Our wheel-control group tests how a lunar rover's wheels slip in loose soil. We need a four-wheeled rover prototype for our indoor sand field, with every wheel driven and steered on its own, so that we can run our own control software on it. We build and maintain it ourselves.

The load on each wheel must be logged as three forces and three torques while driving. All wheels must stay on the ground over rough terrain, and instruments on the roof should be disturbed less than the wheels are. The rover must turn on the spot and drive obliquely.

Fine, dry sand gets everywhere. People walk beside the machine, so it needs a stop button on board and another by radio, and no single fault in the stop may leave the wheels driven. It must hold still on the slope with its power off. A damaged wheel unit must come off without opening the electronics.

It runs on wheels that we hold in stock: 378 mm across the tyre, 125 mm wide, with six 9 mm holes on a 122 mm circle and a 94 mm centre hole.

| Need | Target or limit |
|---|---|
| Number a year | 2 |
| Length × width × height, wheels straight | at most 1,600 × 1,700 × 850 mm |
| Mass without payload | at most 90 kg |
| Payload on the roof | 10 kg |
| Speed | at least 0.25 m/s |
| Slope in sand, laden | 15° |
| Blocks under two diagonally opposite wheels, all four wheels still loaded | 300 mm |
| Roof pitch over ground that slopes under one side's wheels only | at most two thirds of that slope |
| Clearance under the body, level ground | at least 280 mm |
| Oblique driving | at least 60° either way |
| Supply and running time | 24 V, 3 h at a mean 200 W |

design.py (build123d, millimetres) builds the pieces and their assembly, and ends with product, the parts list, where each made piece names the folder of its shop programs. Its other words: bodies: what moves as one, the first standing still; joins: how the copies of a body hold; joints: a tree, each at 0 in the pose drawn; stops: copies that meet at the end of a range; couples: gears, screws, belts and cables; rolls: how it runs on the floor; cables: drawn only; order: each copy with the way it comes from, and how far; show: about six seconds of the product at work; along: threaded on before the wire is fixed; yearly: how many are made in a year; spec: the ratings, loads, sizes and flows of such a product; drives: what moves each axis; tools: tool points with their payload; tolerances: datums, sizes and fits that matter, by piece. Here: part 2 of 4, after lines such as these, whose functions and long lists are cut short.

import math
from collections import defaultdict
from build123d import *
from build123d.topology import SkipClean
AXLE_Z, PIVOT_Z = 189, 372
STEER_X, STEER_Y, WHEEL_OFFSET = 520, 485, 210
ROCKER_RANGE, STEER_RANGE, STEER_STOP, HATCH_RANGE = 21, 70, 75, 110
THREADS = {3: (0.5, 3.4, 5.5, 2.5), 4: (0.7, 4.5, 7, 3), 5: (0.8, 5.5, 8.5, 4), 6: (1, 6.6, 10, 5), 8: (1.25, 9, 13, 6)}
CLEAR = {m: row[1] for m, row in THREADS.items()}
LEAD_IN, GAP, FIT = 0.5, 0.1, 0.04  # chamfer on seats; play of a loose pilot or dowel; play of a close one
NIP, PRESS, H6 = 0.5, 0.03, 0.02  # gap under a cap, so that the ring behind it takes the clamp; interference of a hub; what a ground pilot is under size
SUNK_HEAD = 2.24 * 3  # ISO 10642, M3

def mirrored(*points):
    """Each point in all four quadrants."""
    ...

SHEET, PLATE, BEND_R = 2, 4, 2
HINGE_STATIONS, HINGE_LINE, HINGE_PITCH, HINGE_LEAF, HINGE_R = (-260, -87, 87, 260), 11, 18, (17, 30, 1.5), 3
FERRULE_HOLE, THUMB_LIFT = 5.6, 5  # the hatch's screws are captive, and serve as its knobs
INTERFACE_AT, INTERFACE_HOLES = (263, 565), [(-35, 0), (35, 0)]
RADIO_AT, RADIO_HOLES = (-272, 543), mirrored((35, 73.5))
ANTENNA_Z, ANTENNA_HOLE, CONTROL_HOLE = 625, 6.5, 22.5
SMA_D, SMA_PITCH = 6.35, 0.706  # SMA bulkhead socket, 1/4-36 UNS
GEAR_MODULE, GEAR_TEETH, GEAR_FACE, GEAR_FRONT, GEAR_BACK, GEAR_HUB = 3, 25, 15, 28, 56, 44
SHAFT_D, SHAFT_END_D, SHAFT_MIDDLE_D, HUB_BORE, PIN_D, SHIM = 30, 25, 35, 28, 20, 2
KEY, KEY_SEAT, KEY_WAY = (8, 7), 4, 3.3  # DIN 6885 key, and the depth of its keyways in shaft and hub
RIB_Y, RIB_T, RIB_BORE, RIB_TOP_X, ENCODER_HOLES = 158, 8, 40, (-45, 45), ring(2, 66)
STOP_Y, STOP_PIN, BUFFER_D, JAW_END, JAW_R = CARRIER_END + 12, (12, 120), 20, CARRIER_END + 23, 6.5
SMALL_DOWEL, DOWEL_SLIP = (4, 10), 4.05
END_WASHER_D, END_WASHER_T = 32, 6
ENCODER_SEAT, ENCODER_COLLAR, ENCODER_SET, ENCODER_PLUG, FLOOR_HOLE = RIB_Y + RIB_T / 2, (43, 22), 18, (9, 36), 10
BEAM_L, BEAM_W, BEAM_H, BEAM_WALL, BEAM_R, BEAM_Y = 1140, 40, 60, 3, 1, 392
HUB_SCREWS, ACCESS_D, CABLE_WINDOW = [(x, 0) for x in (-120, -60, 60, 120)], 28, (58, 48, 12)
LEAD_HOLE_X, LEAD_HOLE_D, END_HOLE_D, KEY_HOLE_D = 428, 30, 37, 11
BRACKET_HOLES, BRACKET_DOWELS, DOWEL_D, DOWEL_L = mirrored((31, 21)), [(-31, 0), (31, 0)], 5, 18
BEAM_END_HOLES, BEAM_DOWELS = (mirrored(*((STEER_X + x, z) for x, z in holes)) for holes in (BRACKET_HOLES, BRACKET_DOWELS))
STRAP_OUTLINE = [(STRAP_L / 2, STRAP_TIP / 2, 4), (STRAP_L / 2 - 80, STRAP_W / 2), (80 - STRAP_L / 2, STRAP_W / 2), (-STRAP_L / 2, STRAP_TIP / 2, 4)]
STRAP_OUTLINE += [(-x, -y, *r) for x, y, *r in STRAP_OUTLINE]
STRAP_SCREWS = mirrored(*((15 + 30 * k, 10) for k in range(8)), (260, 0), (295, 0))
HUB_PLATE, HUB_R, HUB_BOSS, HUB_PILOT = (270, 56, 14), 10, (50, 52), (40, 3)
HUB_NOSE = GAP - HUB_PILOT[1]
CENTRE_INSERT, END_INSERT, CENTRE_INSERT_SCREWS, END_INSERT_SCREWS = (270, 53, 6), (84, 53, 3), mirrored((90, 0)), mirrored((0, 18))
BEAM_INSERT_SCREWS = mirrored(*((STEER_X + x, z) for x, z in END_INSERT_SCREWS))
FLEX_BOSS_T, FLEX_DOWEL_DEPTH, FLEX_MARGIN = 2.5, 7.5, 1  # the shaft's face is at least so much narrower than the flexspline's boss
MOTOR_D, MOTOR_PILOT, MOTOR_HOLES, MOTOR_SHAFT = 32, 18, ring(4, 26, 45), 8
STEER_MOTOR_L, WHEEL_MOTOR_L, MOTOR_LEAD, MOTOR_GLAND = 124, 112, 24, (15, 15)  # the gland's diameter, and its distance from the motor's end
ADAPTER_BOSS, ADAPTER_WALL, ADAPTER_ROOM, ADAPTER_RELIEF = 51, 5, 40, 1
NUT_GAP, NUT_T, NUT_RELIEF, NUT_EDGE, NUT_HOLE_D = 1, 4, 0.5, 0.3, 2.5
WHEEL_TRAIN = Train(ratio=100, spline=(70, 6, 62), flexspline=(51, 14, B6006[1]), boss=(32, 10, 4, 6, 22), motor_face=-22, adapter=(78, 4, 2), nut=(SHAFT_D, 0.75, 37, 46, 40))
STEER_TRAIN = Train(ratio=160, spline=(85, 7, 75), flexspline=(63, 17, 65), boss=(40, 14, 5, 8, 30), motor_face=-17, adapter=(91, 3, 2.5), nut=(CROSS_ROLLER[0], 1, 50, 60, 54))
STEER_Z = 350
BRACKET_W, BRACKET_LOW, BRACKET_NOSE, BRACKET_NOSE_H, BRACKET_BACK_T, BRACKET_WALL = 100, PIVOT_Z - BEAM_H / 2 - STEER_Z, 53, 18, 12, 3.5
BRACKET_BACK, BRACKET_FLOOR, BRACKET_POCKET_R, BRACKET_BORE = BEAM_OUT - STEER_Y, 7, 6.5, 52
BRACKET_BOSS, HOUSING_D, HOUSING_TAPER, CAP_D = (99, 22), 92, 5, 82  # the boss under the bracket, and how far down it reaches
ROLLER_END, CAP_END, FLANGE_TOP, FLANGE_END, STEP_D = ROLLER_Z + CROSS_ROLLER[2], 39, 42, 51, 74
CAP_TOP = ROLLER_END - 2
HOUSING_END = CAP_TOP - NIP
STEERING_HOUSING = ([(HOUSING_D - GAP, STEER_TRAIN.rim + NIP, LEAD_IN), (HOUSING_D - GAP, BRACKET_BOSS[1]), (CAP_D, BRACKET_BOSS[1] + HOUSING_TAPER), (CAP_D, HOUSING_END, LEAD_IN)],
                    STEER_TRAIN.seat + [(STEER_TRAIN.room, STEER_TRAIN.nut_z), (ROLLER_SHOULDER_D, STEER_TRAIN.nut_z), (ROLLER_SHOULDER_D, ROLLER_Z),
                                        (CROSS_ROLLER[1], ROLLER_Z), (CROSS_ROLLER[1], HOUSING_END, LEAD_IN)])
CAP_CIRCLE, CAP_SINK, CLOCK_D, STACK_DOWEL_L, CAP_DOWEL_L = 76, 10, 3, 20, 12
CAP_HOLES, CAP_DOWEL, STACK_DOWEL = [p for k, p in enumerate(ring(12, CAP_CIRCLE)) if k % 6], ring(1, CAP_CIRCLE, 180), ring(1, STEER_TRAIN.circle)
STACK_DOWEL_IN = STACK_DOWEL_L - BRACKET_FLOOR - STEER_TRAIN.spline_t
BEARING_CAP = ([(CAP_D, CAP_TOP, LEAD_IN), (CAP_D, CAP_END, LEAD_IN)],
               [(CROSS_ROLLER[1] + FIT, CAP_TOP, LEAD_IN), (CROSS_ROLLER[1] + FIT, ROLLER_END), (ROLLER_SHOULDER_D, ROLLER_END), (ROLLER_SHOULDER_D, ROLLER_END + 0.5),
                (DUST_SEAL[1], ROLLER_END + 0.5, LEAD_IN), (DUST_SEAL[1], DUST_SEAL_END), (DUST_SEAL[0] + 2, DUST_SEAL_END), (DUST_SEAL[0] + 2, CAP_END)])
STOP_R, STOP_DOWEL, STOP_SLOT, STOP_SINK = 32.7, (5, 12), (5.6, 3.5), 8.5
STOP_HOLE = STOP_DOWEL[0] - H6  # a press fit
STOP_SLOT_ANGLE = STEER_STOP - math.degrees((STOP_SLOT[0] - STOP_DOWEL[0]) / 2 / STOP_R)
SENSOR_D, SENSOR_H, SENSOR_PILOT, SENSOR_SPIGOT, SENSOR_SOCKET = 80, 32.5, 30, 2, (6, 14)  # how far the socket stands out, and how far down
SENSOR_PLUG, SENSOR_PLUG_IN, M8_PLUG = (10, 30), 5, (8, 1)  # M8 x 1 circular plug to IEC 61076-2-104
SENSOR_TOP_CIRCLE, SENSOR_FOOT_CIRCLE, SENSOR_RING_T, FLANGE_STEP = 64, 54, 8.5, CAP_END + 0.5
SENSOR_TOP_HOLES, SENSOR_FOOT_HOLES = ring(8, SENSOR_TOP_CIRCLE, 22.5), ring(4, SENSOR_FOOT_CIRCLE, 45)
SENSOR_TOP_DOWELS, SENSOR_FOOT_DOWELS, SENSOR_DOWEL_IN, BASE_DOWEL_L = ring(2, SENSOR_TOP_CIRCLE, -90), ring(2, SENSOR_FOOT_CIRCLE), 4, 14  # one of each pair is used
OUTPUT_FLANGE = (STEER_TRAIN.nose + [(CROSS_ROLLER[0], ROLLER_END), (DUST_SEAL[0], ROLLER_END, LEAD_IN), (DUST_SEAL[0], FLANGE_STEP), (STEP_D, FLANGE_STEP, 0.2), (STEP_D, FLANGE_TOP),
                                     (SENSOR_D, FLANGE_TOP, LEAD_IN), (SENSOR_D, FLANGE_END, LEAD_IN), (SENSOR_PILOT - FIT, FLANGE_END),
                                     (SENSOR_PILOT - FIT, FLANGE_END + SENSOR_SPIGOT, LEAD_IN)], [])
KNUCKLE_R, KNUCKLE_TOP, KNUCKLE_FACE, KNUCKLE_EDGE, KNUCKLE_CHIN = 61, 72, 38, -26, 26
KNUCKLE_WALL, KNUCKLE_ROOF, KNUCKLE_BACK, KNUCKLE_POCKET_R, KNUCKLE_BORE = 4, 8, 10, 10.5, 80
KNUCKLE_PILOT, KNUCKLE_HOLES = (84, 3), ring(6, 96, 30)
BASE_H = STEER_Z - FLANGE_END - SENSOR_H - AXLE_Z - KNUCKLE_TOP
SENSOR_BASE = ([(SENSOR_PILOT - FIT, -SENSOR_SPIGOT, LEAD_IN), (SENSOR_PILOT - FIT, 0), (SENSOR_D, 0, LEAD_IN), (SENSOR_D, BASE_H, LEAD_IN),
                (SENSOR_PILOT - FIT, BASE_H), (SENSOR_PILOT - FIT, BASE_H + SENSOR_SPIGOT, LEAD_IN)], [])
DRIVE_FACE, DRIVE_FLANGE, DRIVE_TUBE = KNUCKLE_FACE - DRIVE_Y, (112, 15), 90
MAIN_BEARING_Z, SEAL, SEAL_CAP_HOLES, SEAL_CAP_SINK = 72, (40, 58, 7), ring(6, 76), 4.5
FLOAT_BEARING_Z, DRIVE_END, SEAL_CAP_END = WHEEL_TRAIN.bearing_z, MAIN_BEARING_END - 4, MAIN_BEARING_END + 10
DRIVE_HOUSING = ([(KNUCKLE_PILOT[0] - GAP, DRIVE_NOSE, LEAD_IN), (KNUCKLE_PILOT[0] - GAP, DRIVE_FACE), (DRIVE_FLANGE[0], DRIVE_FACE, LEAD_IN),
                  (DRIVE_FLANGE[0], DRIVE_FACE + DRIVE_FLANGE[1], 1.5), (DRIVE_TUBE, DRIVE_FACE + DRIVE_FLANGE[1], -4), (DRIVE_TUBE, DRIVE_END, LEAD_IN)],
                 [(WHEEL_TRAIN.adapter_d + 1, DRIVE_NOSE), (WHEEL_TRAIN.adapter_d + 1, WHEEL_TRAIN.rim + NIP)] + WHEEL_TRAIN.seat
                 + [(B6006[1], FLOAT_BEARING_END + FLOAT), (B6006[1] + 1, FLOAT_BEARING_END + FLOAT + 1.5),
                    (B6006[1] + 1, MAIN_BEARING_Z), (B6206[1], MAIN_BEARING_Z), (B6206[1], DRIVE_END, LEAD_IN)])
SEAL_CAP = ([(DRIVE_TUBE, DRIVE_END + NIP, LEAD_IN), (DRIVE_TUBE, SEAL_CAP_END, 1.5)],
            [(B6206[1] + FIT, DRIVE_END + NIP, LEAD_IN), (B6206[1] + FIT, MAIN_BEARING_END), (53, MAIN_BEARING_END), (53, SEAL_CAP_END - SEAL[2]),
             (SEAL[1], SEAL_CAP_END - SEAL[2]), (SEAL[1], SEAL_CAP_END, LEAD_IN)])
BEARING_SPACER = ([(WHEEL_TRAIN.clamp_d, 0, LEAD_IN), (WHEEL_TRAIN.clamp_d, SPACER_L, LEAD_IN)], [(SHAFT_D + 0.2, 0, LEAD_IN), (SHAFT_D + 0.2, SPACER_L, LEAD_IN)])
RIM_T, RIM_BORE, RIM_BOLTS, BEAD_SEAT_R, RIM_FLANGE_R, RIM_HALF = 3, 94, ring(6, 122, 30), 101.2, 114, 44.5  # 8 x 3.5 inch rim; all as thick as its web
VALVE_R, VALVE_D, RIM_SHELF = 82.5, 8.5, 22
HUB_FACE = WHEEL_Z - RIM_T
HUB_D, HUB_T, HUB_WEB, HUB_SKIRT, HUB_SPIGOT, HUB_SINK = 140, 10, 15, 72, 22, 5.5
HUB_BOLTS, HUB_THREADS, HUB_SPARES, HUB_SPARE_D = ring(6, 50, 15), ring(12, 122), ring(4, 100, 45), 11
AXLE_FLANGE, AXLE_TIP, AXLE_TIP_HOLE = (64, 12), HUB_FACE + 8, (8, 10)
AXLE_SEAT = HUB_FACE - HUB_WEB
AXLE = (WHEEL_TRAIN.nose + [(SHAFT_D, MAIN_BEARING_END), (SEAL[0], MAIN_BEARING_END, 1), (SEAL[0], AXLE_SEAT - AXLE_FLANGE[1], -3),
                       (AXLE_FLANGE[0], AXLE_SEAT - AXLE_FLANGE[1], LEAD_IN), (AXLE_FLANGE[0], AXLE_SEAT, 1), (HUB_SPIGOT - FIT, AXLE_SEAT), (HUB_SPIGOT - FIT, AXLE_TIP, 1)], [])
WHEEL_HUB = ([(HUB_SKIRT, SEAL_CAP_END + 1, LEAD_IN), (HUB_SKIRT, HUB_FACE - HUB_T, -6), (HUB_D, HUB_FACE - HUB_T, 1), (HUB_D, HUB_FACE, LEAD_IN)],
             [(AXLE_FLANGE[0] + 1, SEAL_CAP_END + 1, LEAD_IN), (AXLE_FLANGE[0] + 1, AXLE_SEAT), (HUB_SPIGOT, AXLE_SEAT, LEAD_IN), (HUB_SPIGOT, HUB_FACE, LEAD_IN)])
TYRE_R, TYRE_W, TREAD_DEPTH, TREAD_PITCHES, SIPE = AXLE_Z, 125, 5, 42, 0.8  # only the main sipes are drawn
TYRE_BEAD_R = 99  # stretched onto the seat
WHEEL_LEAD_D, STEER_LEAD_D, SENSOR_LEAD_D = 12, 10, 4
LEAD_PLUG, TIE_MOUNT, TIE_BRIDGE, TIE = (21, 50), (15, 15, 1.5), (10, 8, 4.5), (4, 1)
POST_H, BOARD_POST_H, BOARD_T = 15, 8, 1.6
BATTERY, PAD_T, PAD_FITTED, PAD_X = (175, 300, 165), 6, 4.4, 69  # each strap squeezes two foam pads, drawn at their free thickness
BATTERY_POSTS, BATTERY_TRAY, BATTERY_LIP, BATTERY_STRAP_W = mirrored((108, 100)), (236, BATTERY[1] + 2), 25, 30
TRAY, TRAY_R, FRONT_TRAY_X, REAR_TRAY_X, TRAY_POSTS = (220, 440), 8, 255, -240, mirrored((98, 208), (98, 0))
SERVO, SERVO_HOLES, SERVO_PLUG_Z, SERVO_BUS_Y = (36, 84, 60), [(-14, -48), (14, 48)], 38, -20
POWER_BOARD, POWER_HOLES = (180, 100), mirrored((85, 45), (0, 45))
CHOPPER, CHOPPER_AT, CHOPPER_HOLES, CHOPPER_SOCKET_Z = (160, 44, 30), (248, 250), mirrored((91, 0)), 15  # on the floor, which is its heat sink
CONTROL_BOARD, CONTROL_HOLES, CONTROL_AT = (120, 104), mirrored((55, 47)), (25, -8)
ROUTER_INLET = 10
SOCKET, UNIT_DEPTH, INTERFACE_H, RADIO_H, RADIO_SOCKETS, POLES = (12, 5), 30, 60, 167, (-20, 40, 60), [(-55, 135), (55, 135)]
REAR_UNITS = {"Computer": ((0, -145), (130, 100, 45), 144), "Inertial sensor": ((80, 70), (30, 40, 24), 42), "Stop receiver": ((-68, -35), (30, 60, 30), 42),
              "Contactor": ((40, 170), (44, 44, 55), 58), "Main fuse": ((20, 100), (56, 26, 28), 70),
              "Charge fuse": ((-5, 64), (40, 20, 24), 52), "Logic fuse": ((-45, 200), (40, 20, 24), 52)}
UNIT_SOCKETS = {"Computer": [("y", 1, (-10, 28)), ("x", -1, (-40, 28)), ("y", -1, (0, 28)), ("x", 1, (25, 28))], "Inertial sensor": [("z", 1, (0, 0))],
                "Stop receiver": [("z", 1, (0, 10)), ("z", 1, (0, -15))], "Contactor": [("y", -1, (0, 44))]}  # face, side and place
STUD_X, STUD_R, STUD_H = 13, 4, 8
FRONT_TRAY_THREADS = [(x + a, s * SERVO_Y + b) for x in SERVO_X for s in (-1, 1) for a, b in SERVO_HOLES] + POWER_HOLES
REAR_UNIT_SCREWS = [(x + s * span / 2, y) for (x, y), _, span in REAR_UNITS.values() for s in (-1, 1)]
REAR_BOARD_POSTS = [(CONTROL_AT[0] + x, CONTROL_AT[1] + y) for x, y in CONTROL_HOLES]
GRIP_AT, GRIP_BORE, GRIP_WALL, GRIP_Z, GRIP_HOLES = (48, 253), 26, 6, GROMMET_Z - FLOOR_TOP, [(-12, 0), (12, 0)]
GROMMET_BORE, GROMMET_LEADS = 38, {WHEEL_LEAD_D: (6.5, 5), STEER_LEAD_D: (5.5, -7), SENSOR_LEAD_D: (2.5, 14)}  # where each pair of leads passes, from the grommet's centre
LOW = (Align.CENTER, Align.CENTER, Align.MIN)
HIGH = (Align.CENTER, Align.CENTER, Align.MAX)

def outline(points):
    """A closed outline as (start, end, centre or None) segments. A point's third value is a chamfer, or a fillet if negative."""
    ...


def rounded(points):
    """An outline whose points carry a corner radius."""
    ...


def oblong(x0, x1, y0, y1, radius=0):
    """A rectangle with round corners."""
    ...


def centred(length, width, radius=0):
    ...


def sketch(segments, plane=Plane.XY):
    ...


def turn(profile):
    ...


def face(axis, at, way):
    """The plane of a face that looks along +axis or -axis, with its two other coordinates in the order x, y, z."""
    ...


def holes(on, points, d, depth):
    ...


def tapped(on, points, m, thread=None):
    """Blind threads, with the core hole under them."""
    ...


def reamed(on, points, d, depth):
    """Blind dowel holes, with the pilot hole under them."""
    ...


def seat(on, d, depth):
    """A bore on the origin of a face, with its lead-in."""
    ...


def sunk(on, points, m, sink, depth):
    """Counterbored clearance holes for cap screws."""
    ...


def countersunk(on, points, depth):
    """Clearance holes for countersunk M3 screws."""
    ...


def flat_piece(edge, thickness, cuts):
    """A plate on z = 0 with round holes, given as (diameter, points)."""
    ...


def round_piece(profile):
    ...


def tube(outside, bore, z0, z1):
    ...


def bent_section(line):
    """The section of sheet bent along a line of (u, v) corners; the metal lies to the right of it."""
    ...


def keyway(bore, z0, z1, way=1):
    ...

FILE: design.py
def make_mitre_gear():
    """A straight mitre gear with its apex at the origin, a tooth on +x and its keyway on +y. The body's level depends on that angle, so the gears are ordered with it."""
    s, m, pressure = math.sqrt(0.5), GEAR_MODULE, math.radians(20)
    cone = m * GEAR_TEETH / 2 / s
    involute = lambda r: math.tan(a := math.acos(min(cone * math.cos(pressure) / r, 1))) - a
    half = lambda r: (math.pi * m / 4 - 0.1) / cone + involute(cone) - involute(r)
    spot = lambda depth, across, f: Vector(s * (cone + depth), across, s * (cone - depth)) * f
    flank = lambda r, way, f: spot(r * math.cos(half(r)) - cone, way * r * math.sin(half(r)), f)
    root, toe = -1.25 * m, 1 - GEAR_FACE / cone
    sections = []
    for f in (toe, 1):
        sides = [[flank(cone + depth, way, f) for depth in (-m, 0, m)] for way in (1, -1)]
        feet = [spot(root - 0.8, way * (cone - m) * math.sin(half(cone - m)), f) for way in (1, -1)]
        sections.append(Face(Wire([*(Edge.make_three_point_arc(*side) for side in sides), Edge.make_line(sides[0][2], sides[1][2]), Edge.make_line(*feet),
                                   *(Edge.make_line(foot, side[0]) for foot, side in zip(feet, sides))])))
    tooth = Solid.make_loft([f.outer_wire() for f in sections], ruled=True)
    rim = [spot(root, 0, toe - 0.01), spot(root, 0, 1.01), spot(root - 4, 0, 1.01)]
    with BuildPart() as p:
        turn(([(2 * rim[0].X - 2, GEAR_FRONT), *((2 * v.X, v.Z) for v in rim), (GEAR_HUB, rim[2].Z), (GEAR_HUB, GEAR_BACK, 1)],
              [(SHAFT_END_D, GEAR_FRONT), (SHAFT_END_D, GEAR_BACK, LEAD_IN)]))
        with PolarLocations(0, GEAR_TEETH):
            add(tooth)
        keyway(SHAFT_END_D, GEAR_FRONT, GEAR_BACK)
    return p.part


# ================================================================== rocker beams
def make_beam():
    outer, inner, top = face("y", BEAM_W / 2, 1), face("y", -BEAM_W / 2, -1), face("z", BEAM_H / 2, 1)
    with BuildPart() as p:
        Box(BEAM_L, BEAM_W, BEAM_H)
        fillet(p.edges().filter_by(Axis.X), BEAM_R)
        Box(BEAM_L, BEAM_W - 2 * BEAM_WALL, BEAM_H - 2 * BEAM_WALL, mode=Mode.SUBTRACT)
        extrude(sketch(centred(*CABLE_WINDOW), Plane.XZ), BEAM_W, dir=(0, 1, 0), mode=Mode.SUBTRACT)
        for on, points, d in ((outer, HUB_SCREWS, ACCESS_D), (outer, mirrored((LEAD_HOLE_X, 0)), LEAD_HOLE_D), (outer, BEAM_END_HOLES, CLEAR[6]),
                              (outer, BEAM_DOWELS, DOWEL_D + GAP), (inner, HUB_SCREWS, CLEAR[8]),
                              (inner, mirrored((STEER_X, 0)), END_HOLE_D), (inner, BEAM_END_HOLES, KEY_HOLE_D),
                              (top, mirrored((STEER_X, 0)), CLEAR[6]), (top, STRAP_SCREWS, 3)):
            holes(on, points, d, BEAM_WALL)
        seat(inner, HUB_PILOT[0], BEAM_WALL)
        countersunk(inner, CENTRE_INSERT_SCREWS, BEAM_WALL)
        countersunk(outer, BEAM_INSERT_SCREWS, BEAM_WALL)
    return p.part


BEAM_STRAP = (rounded(STRAP_OUTLINE), SHEET, [(CLEAR[3], STRAP_SCREWS)])
CENTRE_INSERT_PLATE = (centred(*CENTRE_INSERT[:2], 4), CENTRE_INSERT[2], [(CLEAR[8], HUB_SCREWS), (END_WASHER_D + 2, [(0, 0)]), (3, CENTRE_INSERT_SCREWS)])
END_INSERT_PLATE = (centred(*END_INSERT[:2], 4), END_INSERT[2], [(CLEAR[6], BRACKET_HOLES), (CLEAR[DOWEL_D], BRACKET_DOWELS), (3, END_INSERT_SCREWS)])


def make_beam_strap():
    return flat_piece(*BEAM_STRAP)


def make_centre_insert():
    return flat_piece(*CENTRE_INSERT_PLATE)


def make_end_insert():
    return flat_piece(*END_INSERT_PLATE)


def make_rocker_hub():
    """Its face on the beam is z = 0; the boss points toward the body."""
    with BuildPart() as p:
        extrude(sketch(centred(*HUB_PLATE[:2], HUB_R)), HUB_PLATE[2], dir=(0, 0, 1))
        turn(([(HUB_PILOT[0] - GAP, HUB_NOSE, LEAD_IN), (HUB_PILOT[0] - GAP, 0), (HUB_BOSS[0], 0), (*HUB_BOSS, LEAD_IN)], []))
        seat(face("z", HUB_BOSS[1], 1), HUB_BORE, HUB_BOSS[1] - HUB_NOSE)
        for way in (-1, 1):
            keyway(HUB_BORE, HUB_NOSE, HUB_BOSS[1], way)
        holes(face("z", HUB_PLATE[2], 1), HUB_SCREWS, 8, HUB_PLATE[2])
    return p.part


# ================================================================== steering unit
BRACKET_SIDE = [(BRACKET_BACK, BRACKET_LOW), (BRACKET_NOSE, BRACKET_LOW), (BRACKET_NOSE, BRACKET_LOW + BRACKET_NOSE_H),
                (BRACKET_BACK + BRACKET_BACK_T - 4, BRACKET_LOW + BEAM_H), (BRACKET_BACK, BRACKET_LOW + BEAM_H)]
BRACKET_POCKET = oblong(BRACKET_WALL - BRACKET_W / 2, BRACKET_W / 2 - BRACKET_WALL, BRACKET_BACK + BRACKET_BACK_T, BRACKET_NOSE - BRACKET_WALL, BRACKET_POCKET_R)


def make_steering_bracket():
    """On the steering axis at the height of the circular spline; y outboard."""
    back, raised = face("y", BRACKET_BACK, -1), PIVOT_Z - STEER_Z
    with BuildPart() as p:
        extrude(sketch(outline(BRACKET_SIDE), Plane.YZ), BRACKET_W / 2, both=True)
        turn(([(BRACKET_BOSS[0], -BRACKET_BOSS[1], 1), (BRACKET_BOSS[0], BRACKET_LOW)], []))
        extrude(sketch(BRACKET_POCKET, Plane.XY.offset(BRACKET_FLOOR)), BEAM_H, dir=(0, 0, 1), mode=Mode.SUBTRACT)
        seat(face("z", -BRACKET_BOSS[1], -1), HOUSING_D, BRACKET_BOSS[1] + STEER_TRAIN.adapter_t)
        for points, d in (([(0, 0)], BRACKET_BORE), (STEER_TRAIN.holes, CLEAR[3]), (STACK_DOWEL, CLOCK_D + GAP)):
            holes(face("z", BRACKET_FLOOR, 1), points, d, BRACKET_FLOOR)
        holes(back, [(x, z + raised) for x, z in BRACKET_HOLES if z > 0], 6, BRACKET_BACK_T)
        tapped(back, [(x, z + raised) for x, z in BRACKET_HOLES if z < 0], 6)
        holes(back, [(x, z + raised) for x, z in BRACKET_DOWELS], DOWEL_D, BRACKET_BACK_T)
    return p.part


def motor_adapter(train, dowel=()):
    with BuildPart() as p:
        turn(train.adapter)
        holes(face("z", 0, 1), train.holes, CLEAR[3], train.adapter_t)
        holes(face("z", train.motor_face, -1), MOTOR_HOLES, CLEAR[3], ADAPTER_WALL)
        if dowel:
            holes(face("z", 0, 1), dowel, CLOCK_D + GAP, train.adapter_t)
    return p.part


def make_motor_adapter():
    return motor_adapter(WHEEL_TRAIN)


def make_steering_adapter():
    return motor_adapter(STEER_TRAIN, STACK_DOWEL)


def ring_nut(train):
    with BuildPart() as p:
        turn(train.nut)
        holes(face("z", train.nut_z, -1), train.nut_holes, NUT_HOLE_D, NUT_T)
    return p.part


def make_bearing_nut():
    return ring_nut(WHEEL_TRAIN)


def make_steering_nut():
    return ring_nut(STEER_TRAIN)


def make_steering_housing():
    floor, depth = face("z", STEER_TRAIN.spline_t, -1), HOUSING_END - STEER_TRAIN.spline_t
    with BuildPart() as p:
        turn(STEERING_HOUSING)
        tapped(floor, STEER_TRAIN.holes, 3)
        sunk(floor, CAP_HOLES, 3, CAP_SINK, depth)
        reamed(floor, STACK_DOWEL, CLOCK_D, STACK_DOWEL_IN)
        holes(floor, CAP_DOWEL, CLOCK_D + GAP, depth)
    return p.part


def make_bearing_cap():
    with BuildPart() as p:
        turn(BEARING_CAP)
        holes(face("z", CAP_END, 1), CAP_HOLES, 3, CAP_END - CAP_TOP)
        holes(face("z", CAP_END, 1), CAP_DOWEL, CLOCK_D, CAP_END - CAP_TOP)
        with BuildSketch(Plane.XY.offset(CAP_END)):
            SlotArc(CenterArc((0, 0), STOP_R, 90 - STOP_SLOT_ANGLE, 2 * STOP_SLOT_ANGLE, mode=Mode.PRIVATE), STOP_SLOT[0])
        extrude(amount=-STOP_SLOT[1], mode=Mode.SUBTRACT)
    return p.part


def flexspline_holes(train):
    nose = face("z", train.shaft_face, -1)
    tapped(nose, train.flex_screws, train.flex_screw)
    reamed(nose, train.flex_dowels, SMALL_DOWEL[0], FLEX_DOWEL_DEPTH)


def make_output_flange():
    step = face("z", FLANGE_STEP, -1)
    with BuildPart() as p:
        turn(OUTPUT_FLANGE)
        flexspline_holes(STEER_TRAIN)
        holes(step, SENSOR_TOP_HOLES, 5, FLANGE_END - FLANGE_STEP)
        reamed(step, [(0, STOP_R)], STOP_HOLE, STOP_SINK)
        holes(step, SENSOR_TOP_DOWELS[:1], SMALL_DOWEL[0], FLANGE_END - FLANGE_STEP)
    return p.part


def make_sensor_base():
    with BuildPart() as p:
        turn(SENSOR_BASE)
        holes(face("z", BASE_H, 1), SENSOR_FOOT_HOLES, CLEAR[6], BASE_H)
        holes(face("z", BASE_H, 1), SENSOR_FOOT_DOWELS[:1], SMALL_DOWEL[0], BASE_H)
    return p.part


# ================================================================== knuckle and wheel drive
def knuckle_outline(inset, top, radius=0):
    r = KNUCKLE_R - inset
    return rounded([(r, top, radius), (-r, top, radius), (-r, -r, r), (r, -r, r)])


KNUCKLE_OUTLINE, KNUCKLE_POCKET = knuckle_outline(0, KNUCKLE_TOP), knuckle_outline(KNUCKLE_WALL, KNUCKLE_TOP - KNUCKLE_ROOF, KNUCKLE_POCKET_R)
KNUCKLE_SLOPE = [(KNUCKLE_EDGE, KNUCKLE_TOP - KNUCKLE_ROOF - KNUCKLE_POCKET_R), (KNUCKLE_CHIN, -KNUCKLE_R)]


def make_knuckle():
    outer, top = face("y", KNUCKLE_FACE, 1), face("z", KNUCKLE_TOP, 1)
    with BuildPart() as p:
        extrude(sketch(KNUCKLE_OUTLINE, Plane.XZ.offset(-KNUCKLE_FACE)), KNUCKLE_FACE - KNUCKLE_EDGE, dir=(0, -1, 0))
        extrude(sketch(KNUCKLE_POCKET, Plane.XZ.offset(KNUCKLE_BACK - KNUCKLE_FACE)), KNUCKLE_R, dir=(0, -1, 0), mode=Mode.SUBTRACT)
        (y0, z0), (y1, z1) = KNUCKLE_SLOPE
        extrude(sketch(outline([(y0, z0), (2 * y1 - y0, 2 * z1 - z0), (y0, 2 * z1 - z0)]), Plane.YZ), 2 * KNUCKLE_R, both=True, mode=Mode.SUBTRACT)
        holes(outer, [(0, 0)], KNUCKLE_BORE, KNUCKLE_BACK)
        seat(outer, *KNUCKLE_PILOT)
        holes(outer, KNUCKLE_HOLES, CLEAR[5], KNUCKLE_BACK)
        seat(top, SENSOR_PILOT, SENSOR_SPIGOT + 0.5)
        holes(top, SENSOR_FOOT_HOLES, CLEAR[6], KNUCKLE_ROOF)
        holes(top, SENSOR_FOOT_DOWELS[:1], DOWEL_SLIP, KNUCKLE_ROOF)
    return p.part


def make_drive_housing():
    with BuildPart() as p:
        turn(DRIVE_HOUSING)
        tapped(face("z", DRIVE_FACE, -1), KNUCKLE_HOLES, 5)
        tapped(face("z", WHEEL_TRAIN.spline_t, -1), WHEEL_TRAIN.holes, 3)
        tapped(face("z", DRIVE_END, 1), SEAL_CAP_HOLES, 4)
    return p.part


def make_seal_cap():
    with BuildPart() as p:
        turn(SEAL_CAP)
        sunk(face("z", SEAL_CAP_END, 1), SEAL_CAP_HOLES, 4, SEAL_CAP_SINK, SEAL_CAP_END - DRIVE_END)
    return p.part


def make_bearing_spacer():
    return round_piece(BEARING_SPACER)


def make_axle():
    with BuildPart() as p:
        turn(AXLE)
        flexspline_holes(WHEEL_TRAIN)
        holes(face("z", AXLE_SEAT, 1), HUB_BOLTS, 5, AXLE_FLANGE[1] + 1)
        holes(face("z", AXLE_TIP, 1), [(0, 0)], *AXLE_TIP_HOLE)
    return p.part


def make_wheel_hub():
    outer = face("z", HUB_FACE, 1)
    with BuildPart() as p:
        turn(WHEEL_HUB)
        sunk(outer, HUB_BOLTS, 5, HUB_SINK, HUB_WEB)
        holes(outer, HUB_THREADS, 8, HUB_T)
        holes(outer, HUB_SPARES, HUB_SPARE_D, HUB_T)
    return p.part


def make_rim():
    """Two pressed halves, welded airtight at their webs on z = 0."""
    t, seat, well, shelf = RIM_T, BEAD_SEAT_R, 73, 90
    outside = [(well + t + 1.5, RIM_SHELF - t, 1), (shelf + t - 1, RIM_SHELF - t, 5), (shelf + t + 1.5, 30, 2), (seat, 31, 4),
               (seat, RIM_HALF, 1.5), (RIM_FLANGE_R - 3.5, RIM_HALF, 3), (RIM_FLANGE_R, RIM_HALF + 4, 3), (RIM_FLANGE_R, RIM_HALF + 7.5, 1)]
    inside = [(RIM_FLANGE_R - t, RIM_HALF + 7.5, 1), (RIM_FLANGE_R - t - 0.5, RIM_HALF + t, 2), (seat - t, RIM_HALF + t, 4), (seat - t, 33.5, 1.5),
              (shelf + 2, 32.5, 4), (shelf - 0.5, RIM_SHELF, 2), (well + 1.5, RIM_SHELF, 3), (well, t, 3), (RIM_BORE / 2, t)]
    half = outside + inside
    with BuildPart() as p:
        revolve(sketch(rounded([(well + t, 0), *half, *((r, -z, *radius) for r, z, *radius in half[::-1])]), Plane.XZ), Axis.Z)
        holes(face("z", t, 1), RIM_BOLTS, CLEAR[8], 2 * t)
        holes(face("z", RIM_SHELF + 1, 1), [(VALVE_R, 0)], VALVE_D, t + 2)
    return p.part


def make_valve():
    with BuildPart() as p:
        turn(([(9.6, -RIM_T - 2), (9.6, -RIM_T), (VALVE_D, -RIM_T), (VALVE_D, 0), (10, 0), (10, 5), (7.5, 12), (7.5, 17), (9.5, 17), (9.5, 28, 1)], []))
    return p.part


def tread_blocks(pitch):
    """One pitch of the tread, as (along, across): the zigzag centre rib, a curved inner block and two shoulder blocks a side. A sipe parts the rib and each inner block."""
    q, end, cut = pitch / 4, TYRE_W / 2 - 3.5, SIPE / 2
    zigzag = lambda middle, gap: [(gap, middle + 3), (0.5 * q, middle + 3), (1.5 * q, middle - 3), (2.5 * q, middle - 3), (3.5 * q, middle + 3), (pitch - gap, middle + 3)]
    side = [zigzag(7, 1.2) + [(pitch + 4, 21 - cut), (6.5, 21 - cut)], [(6.7, 21 + cut), (pitch + 4.2, 21 + cut), (pitch + 7, 32), (9.5, 32)],
            *([(t + 9.5, 34), (t + 2 * q + 7, 34), (t + 2 * q + 9, end), (t + 11.5, end)] for t in (0, 2 * q))]
    rib = [zigzag(way * 3.5, 0.6) + zigzag(way * cut, 0.6)[::-1] for way in (-1, 1)]
    return [*rib, *side, *([(t + 2 * q, -b) for t, b in shape] for shape in side)]


def make_tyre():
    """A hollow carcass about z; the blocks stand on its crown."""
    r, w, base = TYRE_R, TYRE_W / 2, TYRE_R - TREAD_DEPTH
    edge, bead = (r - 22, w - 2.4), (RIM_FLANGE_R + 0.5, RIM_HALF + 3.8)
    crown = [(edge[0], -edge[1]), (base - 5, -48), (base, -15), (base, 15), (base - 5, 48), edge]
    with BuildLine(Plane.XZ) as casing:
        ThreePointArc((base - 12, 38), (base - 7, 0), (base - 12, -38))
        for way in (1, -1):
            side = lambda *points: [(a, way * b) for a, b in points]
            ThreePointArc(*side(edge, (148, w), bead))
            Polyline(side(bead, (RIM_FLANGE_R - 3.6, RIM_HALF), (BEAD_SEAT_R + 2, RIM_HALF), (TYRE_BEAD_R, RIM_HALF - 4), (TYRE_BEAD_R, 35), (112, 36)))
            ThreePointArc(*side((112, 36), (148, w - 6), (base - 12, 38)))
    with BuildSketch(Plane.XZ) as tread:
        with BuildLine():
            Polyline(crown)
            ThreePointArc((r - 4.5, 44), (r, 0), (r - 4.5, -44))
            for way in (1, -1):
                ThreePointArc((r - 4.5, way * 44), (r - 9.5, way * 54.5), (edge[0], way * edge[1]))
        make_face()
    band, pitch = Solid.revolve(tread.sketch.face(), 360, Axis.Z).rotate(Axis.Z, 180), 2 * math.pi * r / TREAD_PITCHES
    prisms, skins = [], []
    for shape in tread_blocks(pitch):
        middle = (min(t for t, _ in shape) + max(t for t, _ in shape)) / 2
        foot = sketch(outline([((t - middle) * (1 - max(abs(b) - 34, 0) / 300), b) for t, b in shape]), Plane.YZ.offset(r - 30))
        prisms.append(Solid.extrude(foot.face(), (35, 0, 0)).rotate(Axis.Z, math.degrees(middle / r)))
        skins += [f for f in (prisms[-1] & band).faces() if f.geom_type in (GeomType.PLANE, GeomType.TORUS, GeomType.REVOLUTION)]
    all_round = lambda shapes: [s.moved(Rot(0, 0, 360 * k / TREAD_PITCHES)) for k in range(TREAD_PITCHES) for s in shapes]
    swept = lambda edges: [Face.revolve(e, 360, Axis.Z) for e in edges]
    with SkipClean():
        grooves = Shell(swept((Plane.XZ * Polyline(crown)).edges())).cut(*all_round(prisms))
    return Solid(Shell(swept(casing.line.edges()) + grooves.faces() + all_round(skins)))


# ================================================================== battery tray, trays and boards
BATTERY_TRAY_LINE = [(-BATTERY_TRAY[1] / 2, BATTERY_LIP), (-BATTERY_TRAY[1] / 2, SHEET), (BATTERY_TRAY[1] / 2, SHEET), (BATTERY_TRAY[1] / 2, BATTERY_LIP)]
STRAP_X, STRAP_H = BATTERY[0] / 2 + 0.5, BATTERY[2] + PAD_FITTED
BATTERY_STRAP_LINE = [(BATTERY_TRAY[0] / 2, 0), (STRAP_X, 0), (STRAP_X, STRAP_H), (-STRAP_X, STRAP_H), (-STRAP_X, 0), (-BATTERY_TRAY[0] / 2, 0)]
BATTERY_STRAP_HOLES = mirrored((BATTERY_POSTS[-1][0], 0))
BATTERY_PAD = (centred(BATTERY_STRAP_W, BATTERY_STRAP_W, 2), PAD_T, [])
FRONT_TRAY = (centred(*TRAY, TRAY_R), PLATE, [(CLEAR[4], TRAY_POSTS), (3, FRONT_TRAY_THREADS)])

REAR_TRAY = (centred(*TRAY, TRAY_R), PLATE, [(CLEAR[4], TRAY_POSTS), (3, REAR_UNIT_SCREWS + REAR_BOARD_POSTS)])


def make_battery_tray():
    with BuildPart() as p:
        extrude(sketch(bent_section(BATTERY_TRAY_LINE), Plane.YZ), BATTERY_TRAY[0] / 2, both=True)
        holes(face("z", SHEET, 1), BATTERY_POSTS, CLEAR[4], SHEET)
    return p.part


def make_battery_strap():
    with BuildPart() as p:
        extrude(sketch(bent_section(BATTERY_STRAP_LINE), Plane.XZ), BATTERY_STRAP_W / 2, both=True)
        holes(face("z", SHEET, 1), BATTERY_STRAP_HOLES, CLEAR[5], SHEET)
    return p.part


def make_battery_pad():
    return flat_piece(*BATTERY_PAD)


def make_front_tray():
    return flat_piece(*FRONT_TRAY)


def make_rear_tray():
    return flat_piece(*REAR_TRAY)


def make_power_board():
    return flat_piece(centred(*POWER_BOARD), BOARD_T, [(3.2, POWER_HOLES)])


def make_control_board():
    return flat_piece(centred(*CONTROL_BOARD), BOARD_T, [(3.2, CONTROL_HOLES)])


# ================================================================== bought parts
def hexagon(across, z0, z1, mode=Mode.ADD):
    with BuildSketch(Plane.XY.offset(z0)) as s:
        RegularPolygon(across / 2, 6, major_radius=False)
    extrude(s.sketch, z1 - z0, mode=mode)


def block(size, at=(0, 0, 0), mode=Mode.ADD):
    with Locations(at):
        Box(*size, align=LOW, mode=mode)


def cap_screw(m, length):
    _, _, head, key = THREADS[m]
    with BuildPart() as p:
        turn(([(m, -length, min(0.12 * m, 0.6)), (m, 0), (head, 0), (head, m, 0.1 * m)], []))
        hexagon(key, 0.45 * m, m, Mode.SUBTRACT)
    return p.part


def button_screw(m, length):
    with BuildPart() as p:
        turn(([(m, -length, 0.12 * m), (m, 0), (1.9 * m, 0), (1.9 * m, 0.08 * m), (1.5 * m, 0.36 * m), (0.85 * m, 0.55 * m)], []))
        hexagon(THREADS[m][3] - 0.5, 0.2 * m, m, Mode.SUBTRACT)
    return p.part


def sunk_screw(length):
    with BuildPart() as p:
        turn(([(3, -length, 0.3), (3, (3 - SUNK_HEAD) / 2), (SUNK_HEAD, 0)], []))
        hexagon(2, -1.1, 0, Mode.SUBTRACT)
    return p.part


def nut(m, across, height):
    with BuildPart() as p:
        hexagon(across, 0, height)
        holes(face("z", height, 1), [(0, 0)], m, height)
    return p.part


def dowel(d, length):
    return round_piece(([(d, 0, 0.1 * d), (d, length, 0.1 * d)], []))


def standoff(m, across, height, stud):
    with BuildPart() as p:
        hexagon(across, 0, height)
        turn(tube(m, 0, -stud, 0))
        holes(face("z", height, 1), [(0, 0)], m, height - 2)
    return p.part


def race_d(bearing):
    return bearing[0] + 0.32 * (bearing[1] - bearing[0])


def inner_ring(bearing):
    return round_piece(tube(race_d(bearing), bearing[0], 0, bearing[2]))


def outer_ring(bearing):
    _, d, width = bearing
    return round_piece(([(d, 0, 0.3), (d, width, 0.3)], [(race_d(bearing) + 0.5, 0), (race_d(bearing) + 0.5, width)]))


def lip_seal(shaft, d, width):
    """Its open side is z = 0."""
    wall = width / 3.5
    return round_piece(([(d, 0, 0.3), (d, width, 0.3)], [(d - 2 * wall, 0), (d - 2 * wall, width - wall), (shaft + 2 * wall, width - wall), (shaft + 2 * wall, wall / 2),
                                                         (shaft, wall / 2), (shaft, 1.5 * wall), (shaft + wall, width)]))


def parallel_key(length):
    with BuildPart() as p:
        with BuildSketch(Plane.XZ):
            SlotOverall(length, KEY[0], rotation=90)
        extrude(amount=-KEY[1])
    return p.part


def make_buffer_sleeve():
    return round_piece(tube(BUFFER_D, STOP_PIN[0] + GAP, SHAFT_MIDDLE_D / 2, STOP_PIN[1] / 2))


def make_encoder_case():
    with BuildPart() as p:
        turn(([(76, 0), (76, 4), (56, 4), (56, 14, 1)], [(ENCODER_COLLAR[0] + 1, 0), (ENCODER_COLLAR[0] + 1, 14)]))
        block((12, 10, 10), (0, ENCODER_PLUG[1] - 5, ENCODER_PLUG[0] - 5))
        holes(face("z", 4, 1), ENCODER_HOLES, CLEAR[3], 4)
    return p.part


def make_encoder_rotor():
    d, length = ENCODER_COLLAR
    with BuildPart() as p:
        turn(tube(d, SHAFT_MIDDLE_D + H6, 0.5, length))
        holes(face("y", -d / 2, -1), [(0, ENCODER_SET)], 3, d / 2)
    return p.part


def make_eye_bolt():
    with BuildPart() as p:
        turn(([(6, -11, 0.5), (6, 0), (14, 0), (14, 2), (8, 6.5)], []))
        with Locations((0, 0, 17)):
            Torus(10.5, 2.4, rotation=(90, 0, 0))
    return p.part


def gearmotor_case(train, length, head):
    """Planetary head, motor with its brake, and encoder cap; the lead leaves by a gland on +x."""
    front, end, r = train.motor_face, train.motor_face - length, MOTOR_D
    with BuildPart() as p:
        turn(([(20, end, 1), (20, end + 6), (r - 1, end + 6, 1), (r - 1, front - head - 1), (r - 2, front - head - 1), (r - 2, front - head),
               (r, front - head), (r, front), (MOTOR_PILOT - H6, front), (MOTOR_PILOT - H6, front + 2, 0.3)], []))
        with Locations(face("x", MOTOR_LEAD, 1)(0, end + MOTOR_GLAND[1])):
            Cylinder(MOTOR_GLAND[0] / 2, MOTOR_LEAD, align=HIGH)
        holes(face("z", front + 2, 1), [(0, 0)], MOTOR_SHAFT + 0.1, 22)
        holes(face("z", front, 1), MOTOR_HOLES, 3, 7)
    return p.part


def gearmotor_shaft(train):
    with BuildPart() as p:
        turn(tube(MOTOR_SHAFT, 0, train.motor_face - 19.9, -3))
        block((2, MOTOR_SHAFT, 12), (MOTOR_SHAFT / 2, 0, -15), Mode.SUBTRACT)
        holes(face("z", -3, 1), [(0, 0)], 3, 9)
    return p.part


def wave_generator(train):
    """Its hub drives it through an Oldham coupling, which is drawn solid"""
    with BuildPart() as p:
        turn(([(16, -12, LEAD_IN), (16, -1), (36, -1), (36, 0), (train.flex_d - 1.8, 0, 0.3), (train.flex_d - 1.8, train.spline_t, 0.3)],
              [(MOTOR_SHAFT, -12), (MOTOR_SHAFT, -3), (CLEAR[3], -3), (CLEAR[3], 0), (8, 0), (8, train.spline_t)]))
        block((2, MOTOR_SHAFT - 2, 9), (MOTOR_SHAFT / 2, 0, -12))
    return p.part


def circular_spline(train, dowel=()):
    d, t, top = train.spline_d - H6, train.spline_t, face("z", train.spline_t, 1)
    with BuildPart() as p:
        turn(([(d, 0, 0.5), (d, t, 0.5)], [(train.flex_d + 0.2, 0), (train.flex_d + 0.2, t)]))
        holes(top, train.holes, CLEAR[3], t)
        if dowel:
            holes(top, dowel, CLOCK_D + GAP, t)
    return p.part


def flexspline(train):
    d, length, back = train.flex_d, train.shaft_face, face("z", train.shaft_face, 1)
    with BuildPart() as p:
        turn(([(d, 0.2), (d, length, 0.5)],
              [(d - 1.6, 0.2), (d - 1.6, length - 0.8), (train.boss_d, length - 0.8), (train.boss_d, train.boss_z), (train.pilot, train.boss_z), (train.pilot, length)]))
        holes(back, train.flex_screws, CLEAR[train.flex_screw], FLEX_BOSS_T)
        holes(back, train.flex_dowels, SMALL_DOWEL[0] + GAP, FLEX_BOSS_T)
    return p.part


def make_force_sensor():
    """In the frame of the steering drive, with its lead's socket on +x."""
    top, foot, d = FLANGE_END, FLANGE_END + SENSOR_H, SENSOR_D
    with BuildPart() as p:
        turn(([(d, top, 0.3), (d, foot - 9), (d - 1.5, foot - 9), (d - 1.5, foot - 8), (d, foot - 8), (d, foot, 0.3)], []))
        with Locations((d / 2, 0, top + SENSOR_SOCKET[1])):
            Cylinder(M8_PLUG[0] / 2, 2 * SENSOR_SOCKET[0], rotation=(0, 90, 0))
        for on, dowels in ((face("z", top, -1), SENSOR_TOP_DOWELS), (face("z", foot, 1), SENSOR_FOOT_DOWELS)):
            holes(on, [(0, 0)], SENSOR_PILOT, SENSOR_SPIGOT + 0.5)
            holes(on, dowels, DOWEL_SLIP, SENSOR_DOWEL_IN + 1)
        sunk(face("z", foot, 1), SENSOR_TOP_HOLES, 5, SENSOR_H - SENSOR_RING_T, SENSOR_H)
        holes(face("z", foot, 1), SENSOR_FOOT_HOLES, 6, 10)
    return p.part


def make_sensor_plug():
    """It seats on the end of the sensor's socket at z = 0."""
    d, length = SENSOR_PLUG
    with BuildPart() as p:
        turn(([(d, -SENSOR_PLUG_IN, 0.5), (d, 4, 0.5), (d - 1, 4), (d - 1, 15), (SENSOR_LEAD_D + 2, length - SENSOR_PLUG_IN, 0.5)], []))
        holes(face("z", -SENSOR_PLUG_IN, -1), [(0, 0)], M8_PLUG[0], SENSOR_PLUG_IN)
    return p.part


def make_lead_connector():
    """A keyed socket on the lead from the body, whose end is z = 0, and the motor's plug with its coupling ring."""
    # Plug and socket are drawn mated, as one
    ring_d, length = LEAD_PLUG
    d, tail, middle = ring_d - 3, WHEEL_LEAD_D + 2, length / 2
    return round_piece(([(tail, 0, 0.5), (d, 9), (d, middle), (ring_d, middle, 1), (ring_d, middle + 12, 1), (d, middle + 12), (d, length - 9), (tail, length, 0.5)], []))


def make_tie_mount():
    """The lead runs along x, over the bridge."""
    with BuildPart() as p:
        block(TIE_MOUNT)
        block(TIE_BRIDGE)
        block((TIE[0] + 1, TIE_BRIDGE[1], TIE[1] + 0.5), (0, 0, TIE_MOUNT[2]), Mode.SUBTRACT)
    return p.part


def cable_tie(width, low, high, foot_r, top_r):
    """A band round cables that run along x, with its head on top."""
    band, t = TIE
    loop = lambda by: sketch(rounded([(s * (width / 2 + by), z, r + by) for s, z, r in ((-1, low - by, foot_r), (1, low - by, foot_r), (1, high + by, top_r), (-1, high + by, top_r))]), Plane.YZ)
    with BuildPart() as p:
        extrude(loop(t), band / 2, both=True)
        block((band + 2, 5, 4), (0, 0, high))
        extrude(loop(0), band, both=True, mode=Mode.SUBTRACT)
    return p.part


def lead_tie(d):
    return cable_tie(max(d, TIE_BRIDGE[1] + 1), TIE_MOUNT[2] + TIE[1] + 0.4, TIE_BRIDGE[2] + d, 0.5, d / 2)


def grommet(flange, hole, bore, sheet=SHEET):
    """In a sheet whose outer face is z = 0; without a bore it is a blind plug."""
    lip = hole + min(1.6, 0.06 * hole)
    return round_piece(([(lip, -sheet - 3, 0.7), (lip, -sheet), (hole, -sheet), (hole, 0), (flange, 0), (flange, 3.5, -2.5)],
                        [(bore, -sheet - 3), (bore, 3.5, -1)] if bore else []))


def make_lead_seal():
    # A foam strip wound between and round the leads, and pressed into the cable grommet; drawn as one plug
    with BuildPart() as p:
        turn(tube(GROMMET_BORE, 0, -SHEET - 3, 3))
        for d, (x, y) in GROMMET_LEADS.items():
            holes(face("z", 3, 1), [(-x, y), (x, y)], d, SHEET + 6)
    return p.part


def make_window_grommet():
    # A strip laid round the window in the beam's outer wall, whose face is z = 0; drawn as a closed ring
    length, width, radius = CABLE_WINDOW
    grown = lambda by, z: sketch(centred(length + 2 * by, width + 2 * by, radius + by), Plane.XY.offset(z))
    with BuildPart() as p:
        for by, z, high in ((0.8, -BEAM_WALL - 1.5, 1.5), (0, -BEAM_WALL, BEAM_WALL), (2, 0, 1)):
            extrude(grown(by, z), high, dir=(0, 0, 1))
        extrude(grown(-1.5, 0), 2 * BEAM_WALL, both=True, mode=Mode.SUBTRACT)
    return p.part


def make_edge_guard():
    """Over the bottom wall's end at x = 0, where the wheel motor's cable lies."""
    with BuildPart() as p:
        block((8, 26, BEAM_WALL + 2), (-3, 0, -1))
        fillet(p.edges().filter_by(Axis.Y).group_by(Axis.X)[-1], 1)
        block((8, 26, BEAM_WALL), (-4, 0, 0), Mode.SUBTRACT)
    return p.part


def make_marker_ball():
    with BuildPart() as p:
        with Locations((0, 0, 13)):
            Sphere(9.5)
        block((20, 20, 4), mode=Mode.SUBTRACT)
    return p.part


def make_thumb_screw():
    """Its collar clamps the ferrule's floor, and lifts the hatch by the ferrule's lip."""
    return round_piece(([(3, -6.5, 0.3), (3, 0.5), (6, 0.5), (6, 2), (4, 2), (4, 9), (11, 9, 0.5), (11, 15, 1)], []))


def make_ferrule():
    """Pressed into the hatch, whose top is z = 0."""
    lip = 2 + THUMB_LIFT
    return round_piece(([(FERRULE_HOLE, 0.2 - SHEET), (FERRULE_HOLE, 0), (8, 0), (8, lip + 1, 0.5)],
                        [(CLEAR[3], 0.2 - SHEET), (CLEAR[3], 0.5), (6.2, 0.5), (6.2, lip), (4.2, lip), (4.2, lip + 1)]))


def hinge_leaf(way):
    """About the pin along y. The fixed leaf (+1) has the outer knuckles, the pin and the stop lug."""
    length, width, t = HINGE_LEAF
    a = math.radians(HATCH_RANGE)
    swung = lambda x, z: (x * math.cos(a) + z * math.sin(a), z * math.cos(a) - x * math.sin(a))
    with BuildPart() as p:
        block((length - HINGE_R - 0.3, width, t), (way * (length + HINGE_R + 0.3) / 2, 0, -HINGE_R))
        for y, span in ((-10.1, 9.8), (10.1, 9.8)) if way > 0 else ((0, 10.2),):
            block((HINGE_R + 1, span, t), (way * (HINGE_R + 1) / 2, y, -HINGE_R))
            with Locations((0, y, 0)):
                Cylinder(HINGE_R - 0.2, span, rotation=(90, 0, 0))
        Cylinder(1.5 if way > 0 else 1.55, width, rotation=(90, 0, 0), mode=Mode.ADD if way > 0 else Mode.SUBTRACT)
        if way > 0:
            extrude(sketch(outline([swung(-4, t - HINGE_R), swung(-6, t - HINGE_R), (7, t - HINGE_R), (3.4, t - HINGE_R), (3.4, 2)]), Plane.XZ), 4, both=True)
        holes(face("z", t - HINGE_R, 1), [(way * HINGE_LINE, s * HINGE_PITCH / 2) for s in (-1, 1)], CLEAR[3], t)
    return p.part


def antenna(d, tip, stand_off, top):
    """An elbow whip on a bulkhead socket; the panel's outer face is z = 0 and y is up."""
    with BuildPart() as p:
        turn(([(SMA_D, -9), (SMA_D, 0), (10, 0), (10, stand_off + d / 2, 1.5)], []))
        with Locations(Plane((0, 0, stand_off), z_dir=(0, 1, 0))):
            add(round_piece(([(d, -6, 1), (d, 25), (tip, top - ANTENNA_Z, -0.4 * tip)], [])))
    return p.part


def panel_part(head, depth):
    """A 22 mm panel fitting; the panel's outer face is z = 0."""
    return round_piece(([(20, -depth), (20, -14), (22, -14), (22, 0), *head], []))


def make_isolator():
    with BuildPart() as p:
        add(panel_part([(40, 0), (40, 8, 2)], 40))
        block((9, 38, 14), (0, 0, 8))
    return p.part


def sockets(on, points, size=SOCKET[0]):
    """Keyed sockets that stand on a face."""
    with Locations(*(on(*p) for p in points)):
        Box(size, size, SOCKET[1], align=LOW)


def wall_unit(height, points, front, under=()):
    """A case that stands against a side panel on z = 0, with y up."""
    with BuildPart() as p:
        block((90, height, UNIT_DEPTH))
        fillet(p.edges().filter_by(Axis.Z), 4)
        sockets(face("z", UNIT_DEPTH, 1), [(0, y) for y in front])
        for x in under:
            sockets(face("y", -height / 2, -1), [(x, UNIT_DEPTH / 2)])
        holes(face("z", 0, -1), points, 4, 9)
    return p.part


def make_interface():
    return wall_unit(INTERFACE_H, INTERFACE_HOLES, (0,), (-20, 20))


def make_radio():
    return wall_unit(RADIO_H, RADIO_HOLES, RADIO_SOCKETS)


def make_router():
    return wall_unit(RADIO_H, RADIO_HOLES, (*RADIO_SOCKETS, ROUTER_INLET))


def tray_unit(name):
    _, size, span = REAR_UNITS[name]
    with BuildPart() as p:
        block(size)
        fillet(p.edges().filter_by(Axis.Z), 3)
        block((span + 10, 20, 3))
        if name == "Computer":
            for y in range(-42, 43, 12):
                block((size[0], 6, 8), (0, y, size[2] - 8), Mode.SUBTRACT)
        if name == "Contactor" or "fuse" in name:
            with Locations(*((x, 0, size[2]) for x in (-STUD_X, STUD_X))):
                Cylinder(STUD_R, STUD_H, align=LOW)
        for axis, way, spot in UNIT_SOCKETS.get(name, ()):
            sockets(face(axis, size[2] if axis == "z" else way * size["xy".index(axis)] / 2, way), [spot])
        holes(face("z", 3, 1), mirrored((span / 2, 0)), CLEAR[3], 3)
    return p.part


def make_servo_drive():
    """The supply plug faces -y, the motor plug +y, and the two bus plugs up."""
    w, length, h = SERVO
    with BuildPart() as p:
        block(SERVO)
        block((w, length + 22, 3))
        sockets(face("y", -length / 2, -1), [(0, SERVO_PLUG_Z)])
        sockets(face("y", length / 2, 1), [(0, SERVO_PLUG_Z)], 18)
        sockets(face("z", h, 1), [(x, SERVO_BUS_Y) for x in (-8, 8)])
        holes(face("z", 3, 1), SERVO_HOLES, CLEAR[3], 3)
    return p.part


def make_brake_chopper():
    length, width, height = CHOPPER
    with BuildPart() as p:
        block(CHOPPER)
        block((2 * CHOPPER_HOLES[-1][0] + 12, 20, PLATE))
        for y in (-13.5, -4.5, 4.5, 13.5):
            block((length, 5, 8), (0, y, height - 8), Mode.SUBTRACT)
        sockets(face("x", length / 2, 1), [(0, CHOPPER_SOCKET_Z)])
        holes(face("z", PLATE, 1), CHOPPER_HOLES, CLEAR[4], PLATE)
    return p.part


def make_cable_clamp():
    # Two screws draw the cap down, and the rubber lining presses the leads together; drawn shut, as one
    outside = GRIP_BORE + 2 * GRIP_WALL
    with BuildPart() as p:
        block((34, 20, PLATE))
        block((10, 20, GRIP_Z))
        with Locations((0, 0, GRIP_Z)):
            Cylinder(outside / 2, 10, rotation=(0, 90, 0))
            Box(10, outside + 16, 12)
        with Locations(*((0, s * (outside / 2 + 4), GRIP_Z + 6) for s in (-1, 1))):
            Cylinder(THREADS[3][2] / 2, 3, align=LOW)
        holes(face("x", 5, 1), [(0, GRIP_Z)], GRIP_BORE, 10)
        holes(face("z", PLATE, 1), GRIP_HOLES, CLEAR[4], PLATE)
    return p.part


def make_battery():
    with BuildPart() as p:
        block(BATTERY)
        fillet(p.edges().filter_by(Axis.Z), 8)
        chamfer(p.edges().group_by(Axis.Z)[0], 2)
        with Locations(*((*pole, BATTERY[2]) for pole in POLES)):
            Cylinder(2 * STUD_R, STUD_H, align=LOW)
    return p.part


# ================================================================== where each copy stands, and the order of assembly
PLACES, BODIES, JOINS, JOINTS, COUPLES, STOPS, DRIVES, ORDER = defaultdict(list), defaultdict(list, body=[]), [], [], [], [], [], []
HERE, FLIP = Location(), Rot(180, 0, 0)
UP, DOWN, SIDES = (0, 0, 1), (0, 0, -1), {"left": 1, "right": -1}
ENDS = {"front": 1, "rear": -1}
VALVE_ANGLES = {"front right": -84, "rear right": -12, "front left": 40, "rear left": 200}


def frame(origin, x, y):
    return Plane(origin, x_dir=x, z_dir=Vector(x).cross(Vector(y))).location


def point(base, spot):
    return [round(v, 3) for v in (base * Pos(*spot)).position]


def heading(base, way):
    return [round(v, 4) for v in (base * Pos(*way)).position - base.position]


def at(points, z, turned=HERE):
    return [Pos(x, y, z) * turned for x, y in points]


def on(side, points):
    return [side(*p) for p in points]


def fit(steps, base, way, travel, *parts):
    """One step of assembly: parts, each (piece, body[, places]), come from a way or along a path in the frame of base."""
    names = []
    for piece, body, *places in parts:
        for place in places[0] if places else [HERE]:
            PLACES[piece].append(base * place)
            names.append(f"{piece}-{len(PLACES[piece])}")
            BODIES[body].append(names[-1])
    steps.append({"put": names, **approach(base, way, travel)})
    return names


def approach(base, way, travel):
    if isinstance(way, list):
        return {"path": [heading(base, move) for move in way]}
    return {"from": heading(base, way), "travel": travel} if way else {}


def tied(place, piece, body):
    names = fit(ORDER, place, None, 0, (piece, body))
    ORDER[-1]["in_place"] = "tied"
    return names


def mount(steps, name, group, base, way, travel=0):
    steps += [{"group": name, "steps": group}, {"put": ["@" + name], **approach(base, way, travel)}]


def join(kind, host, *copies):
    JOINS.extend([copy, host, kind] for copy in copies)


def anchor(host, body, place, tie):
    """A tie mount stuck on a wall, and the tie through it if it has one."""
    foot, = fit(ORDER, place, UP, 15, ("Tie mount", body))
    join("glue", host, foot)
    if tie:
        join("linked", foot, *tied(place, tie, body))


def hinge(name, parent, child, base, spot=(0, 0, 0), axis=UP, **more):
    JOINTS.append({"name": name, "type": "hinge", "on": parent, "moves": child, "at": point(base, spot), "axis": heading(base, axis), **more})


def bearing(steps, base, way, travel, name, outer_body, inner_body, z):
    return fit(steps, base, way, travel, (f"{name} outer ring", outer_body, [Pos(0, 0, z)]), (f"{name} inner ring", inner_body, [Pos(0, 0, z)]))
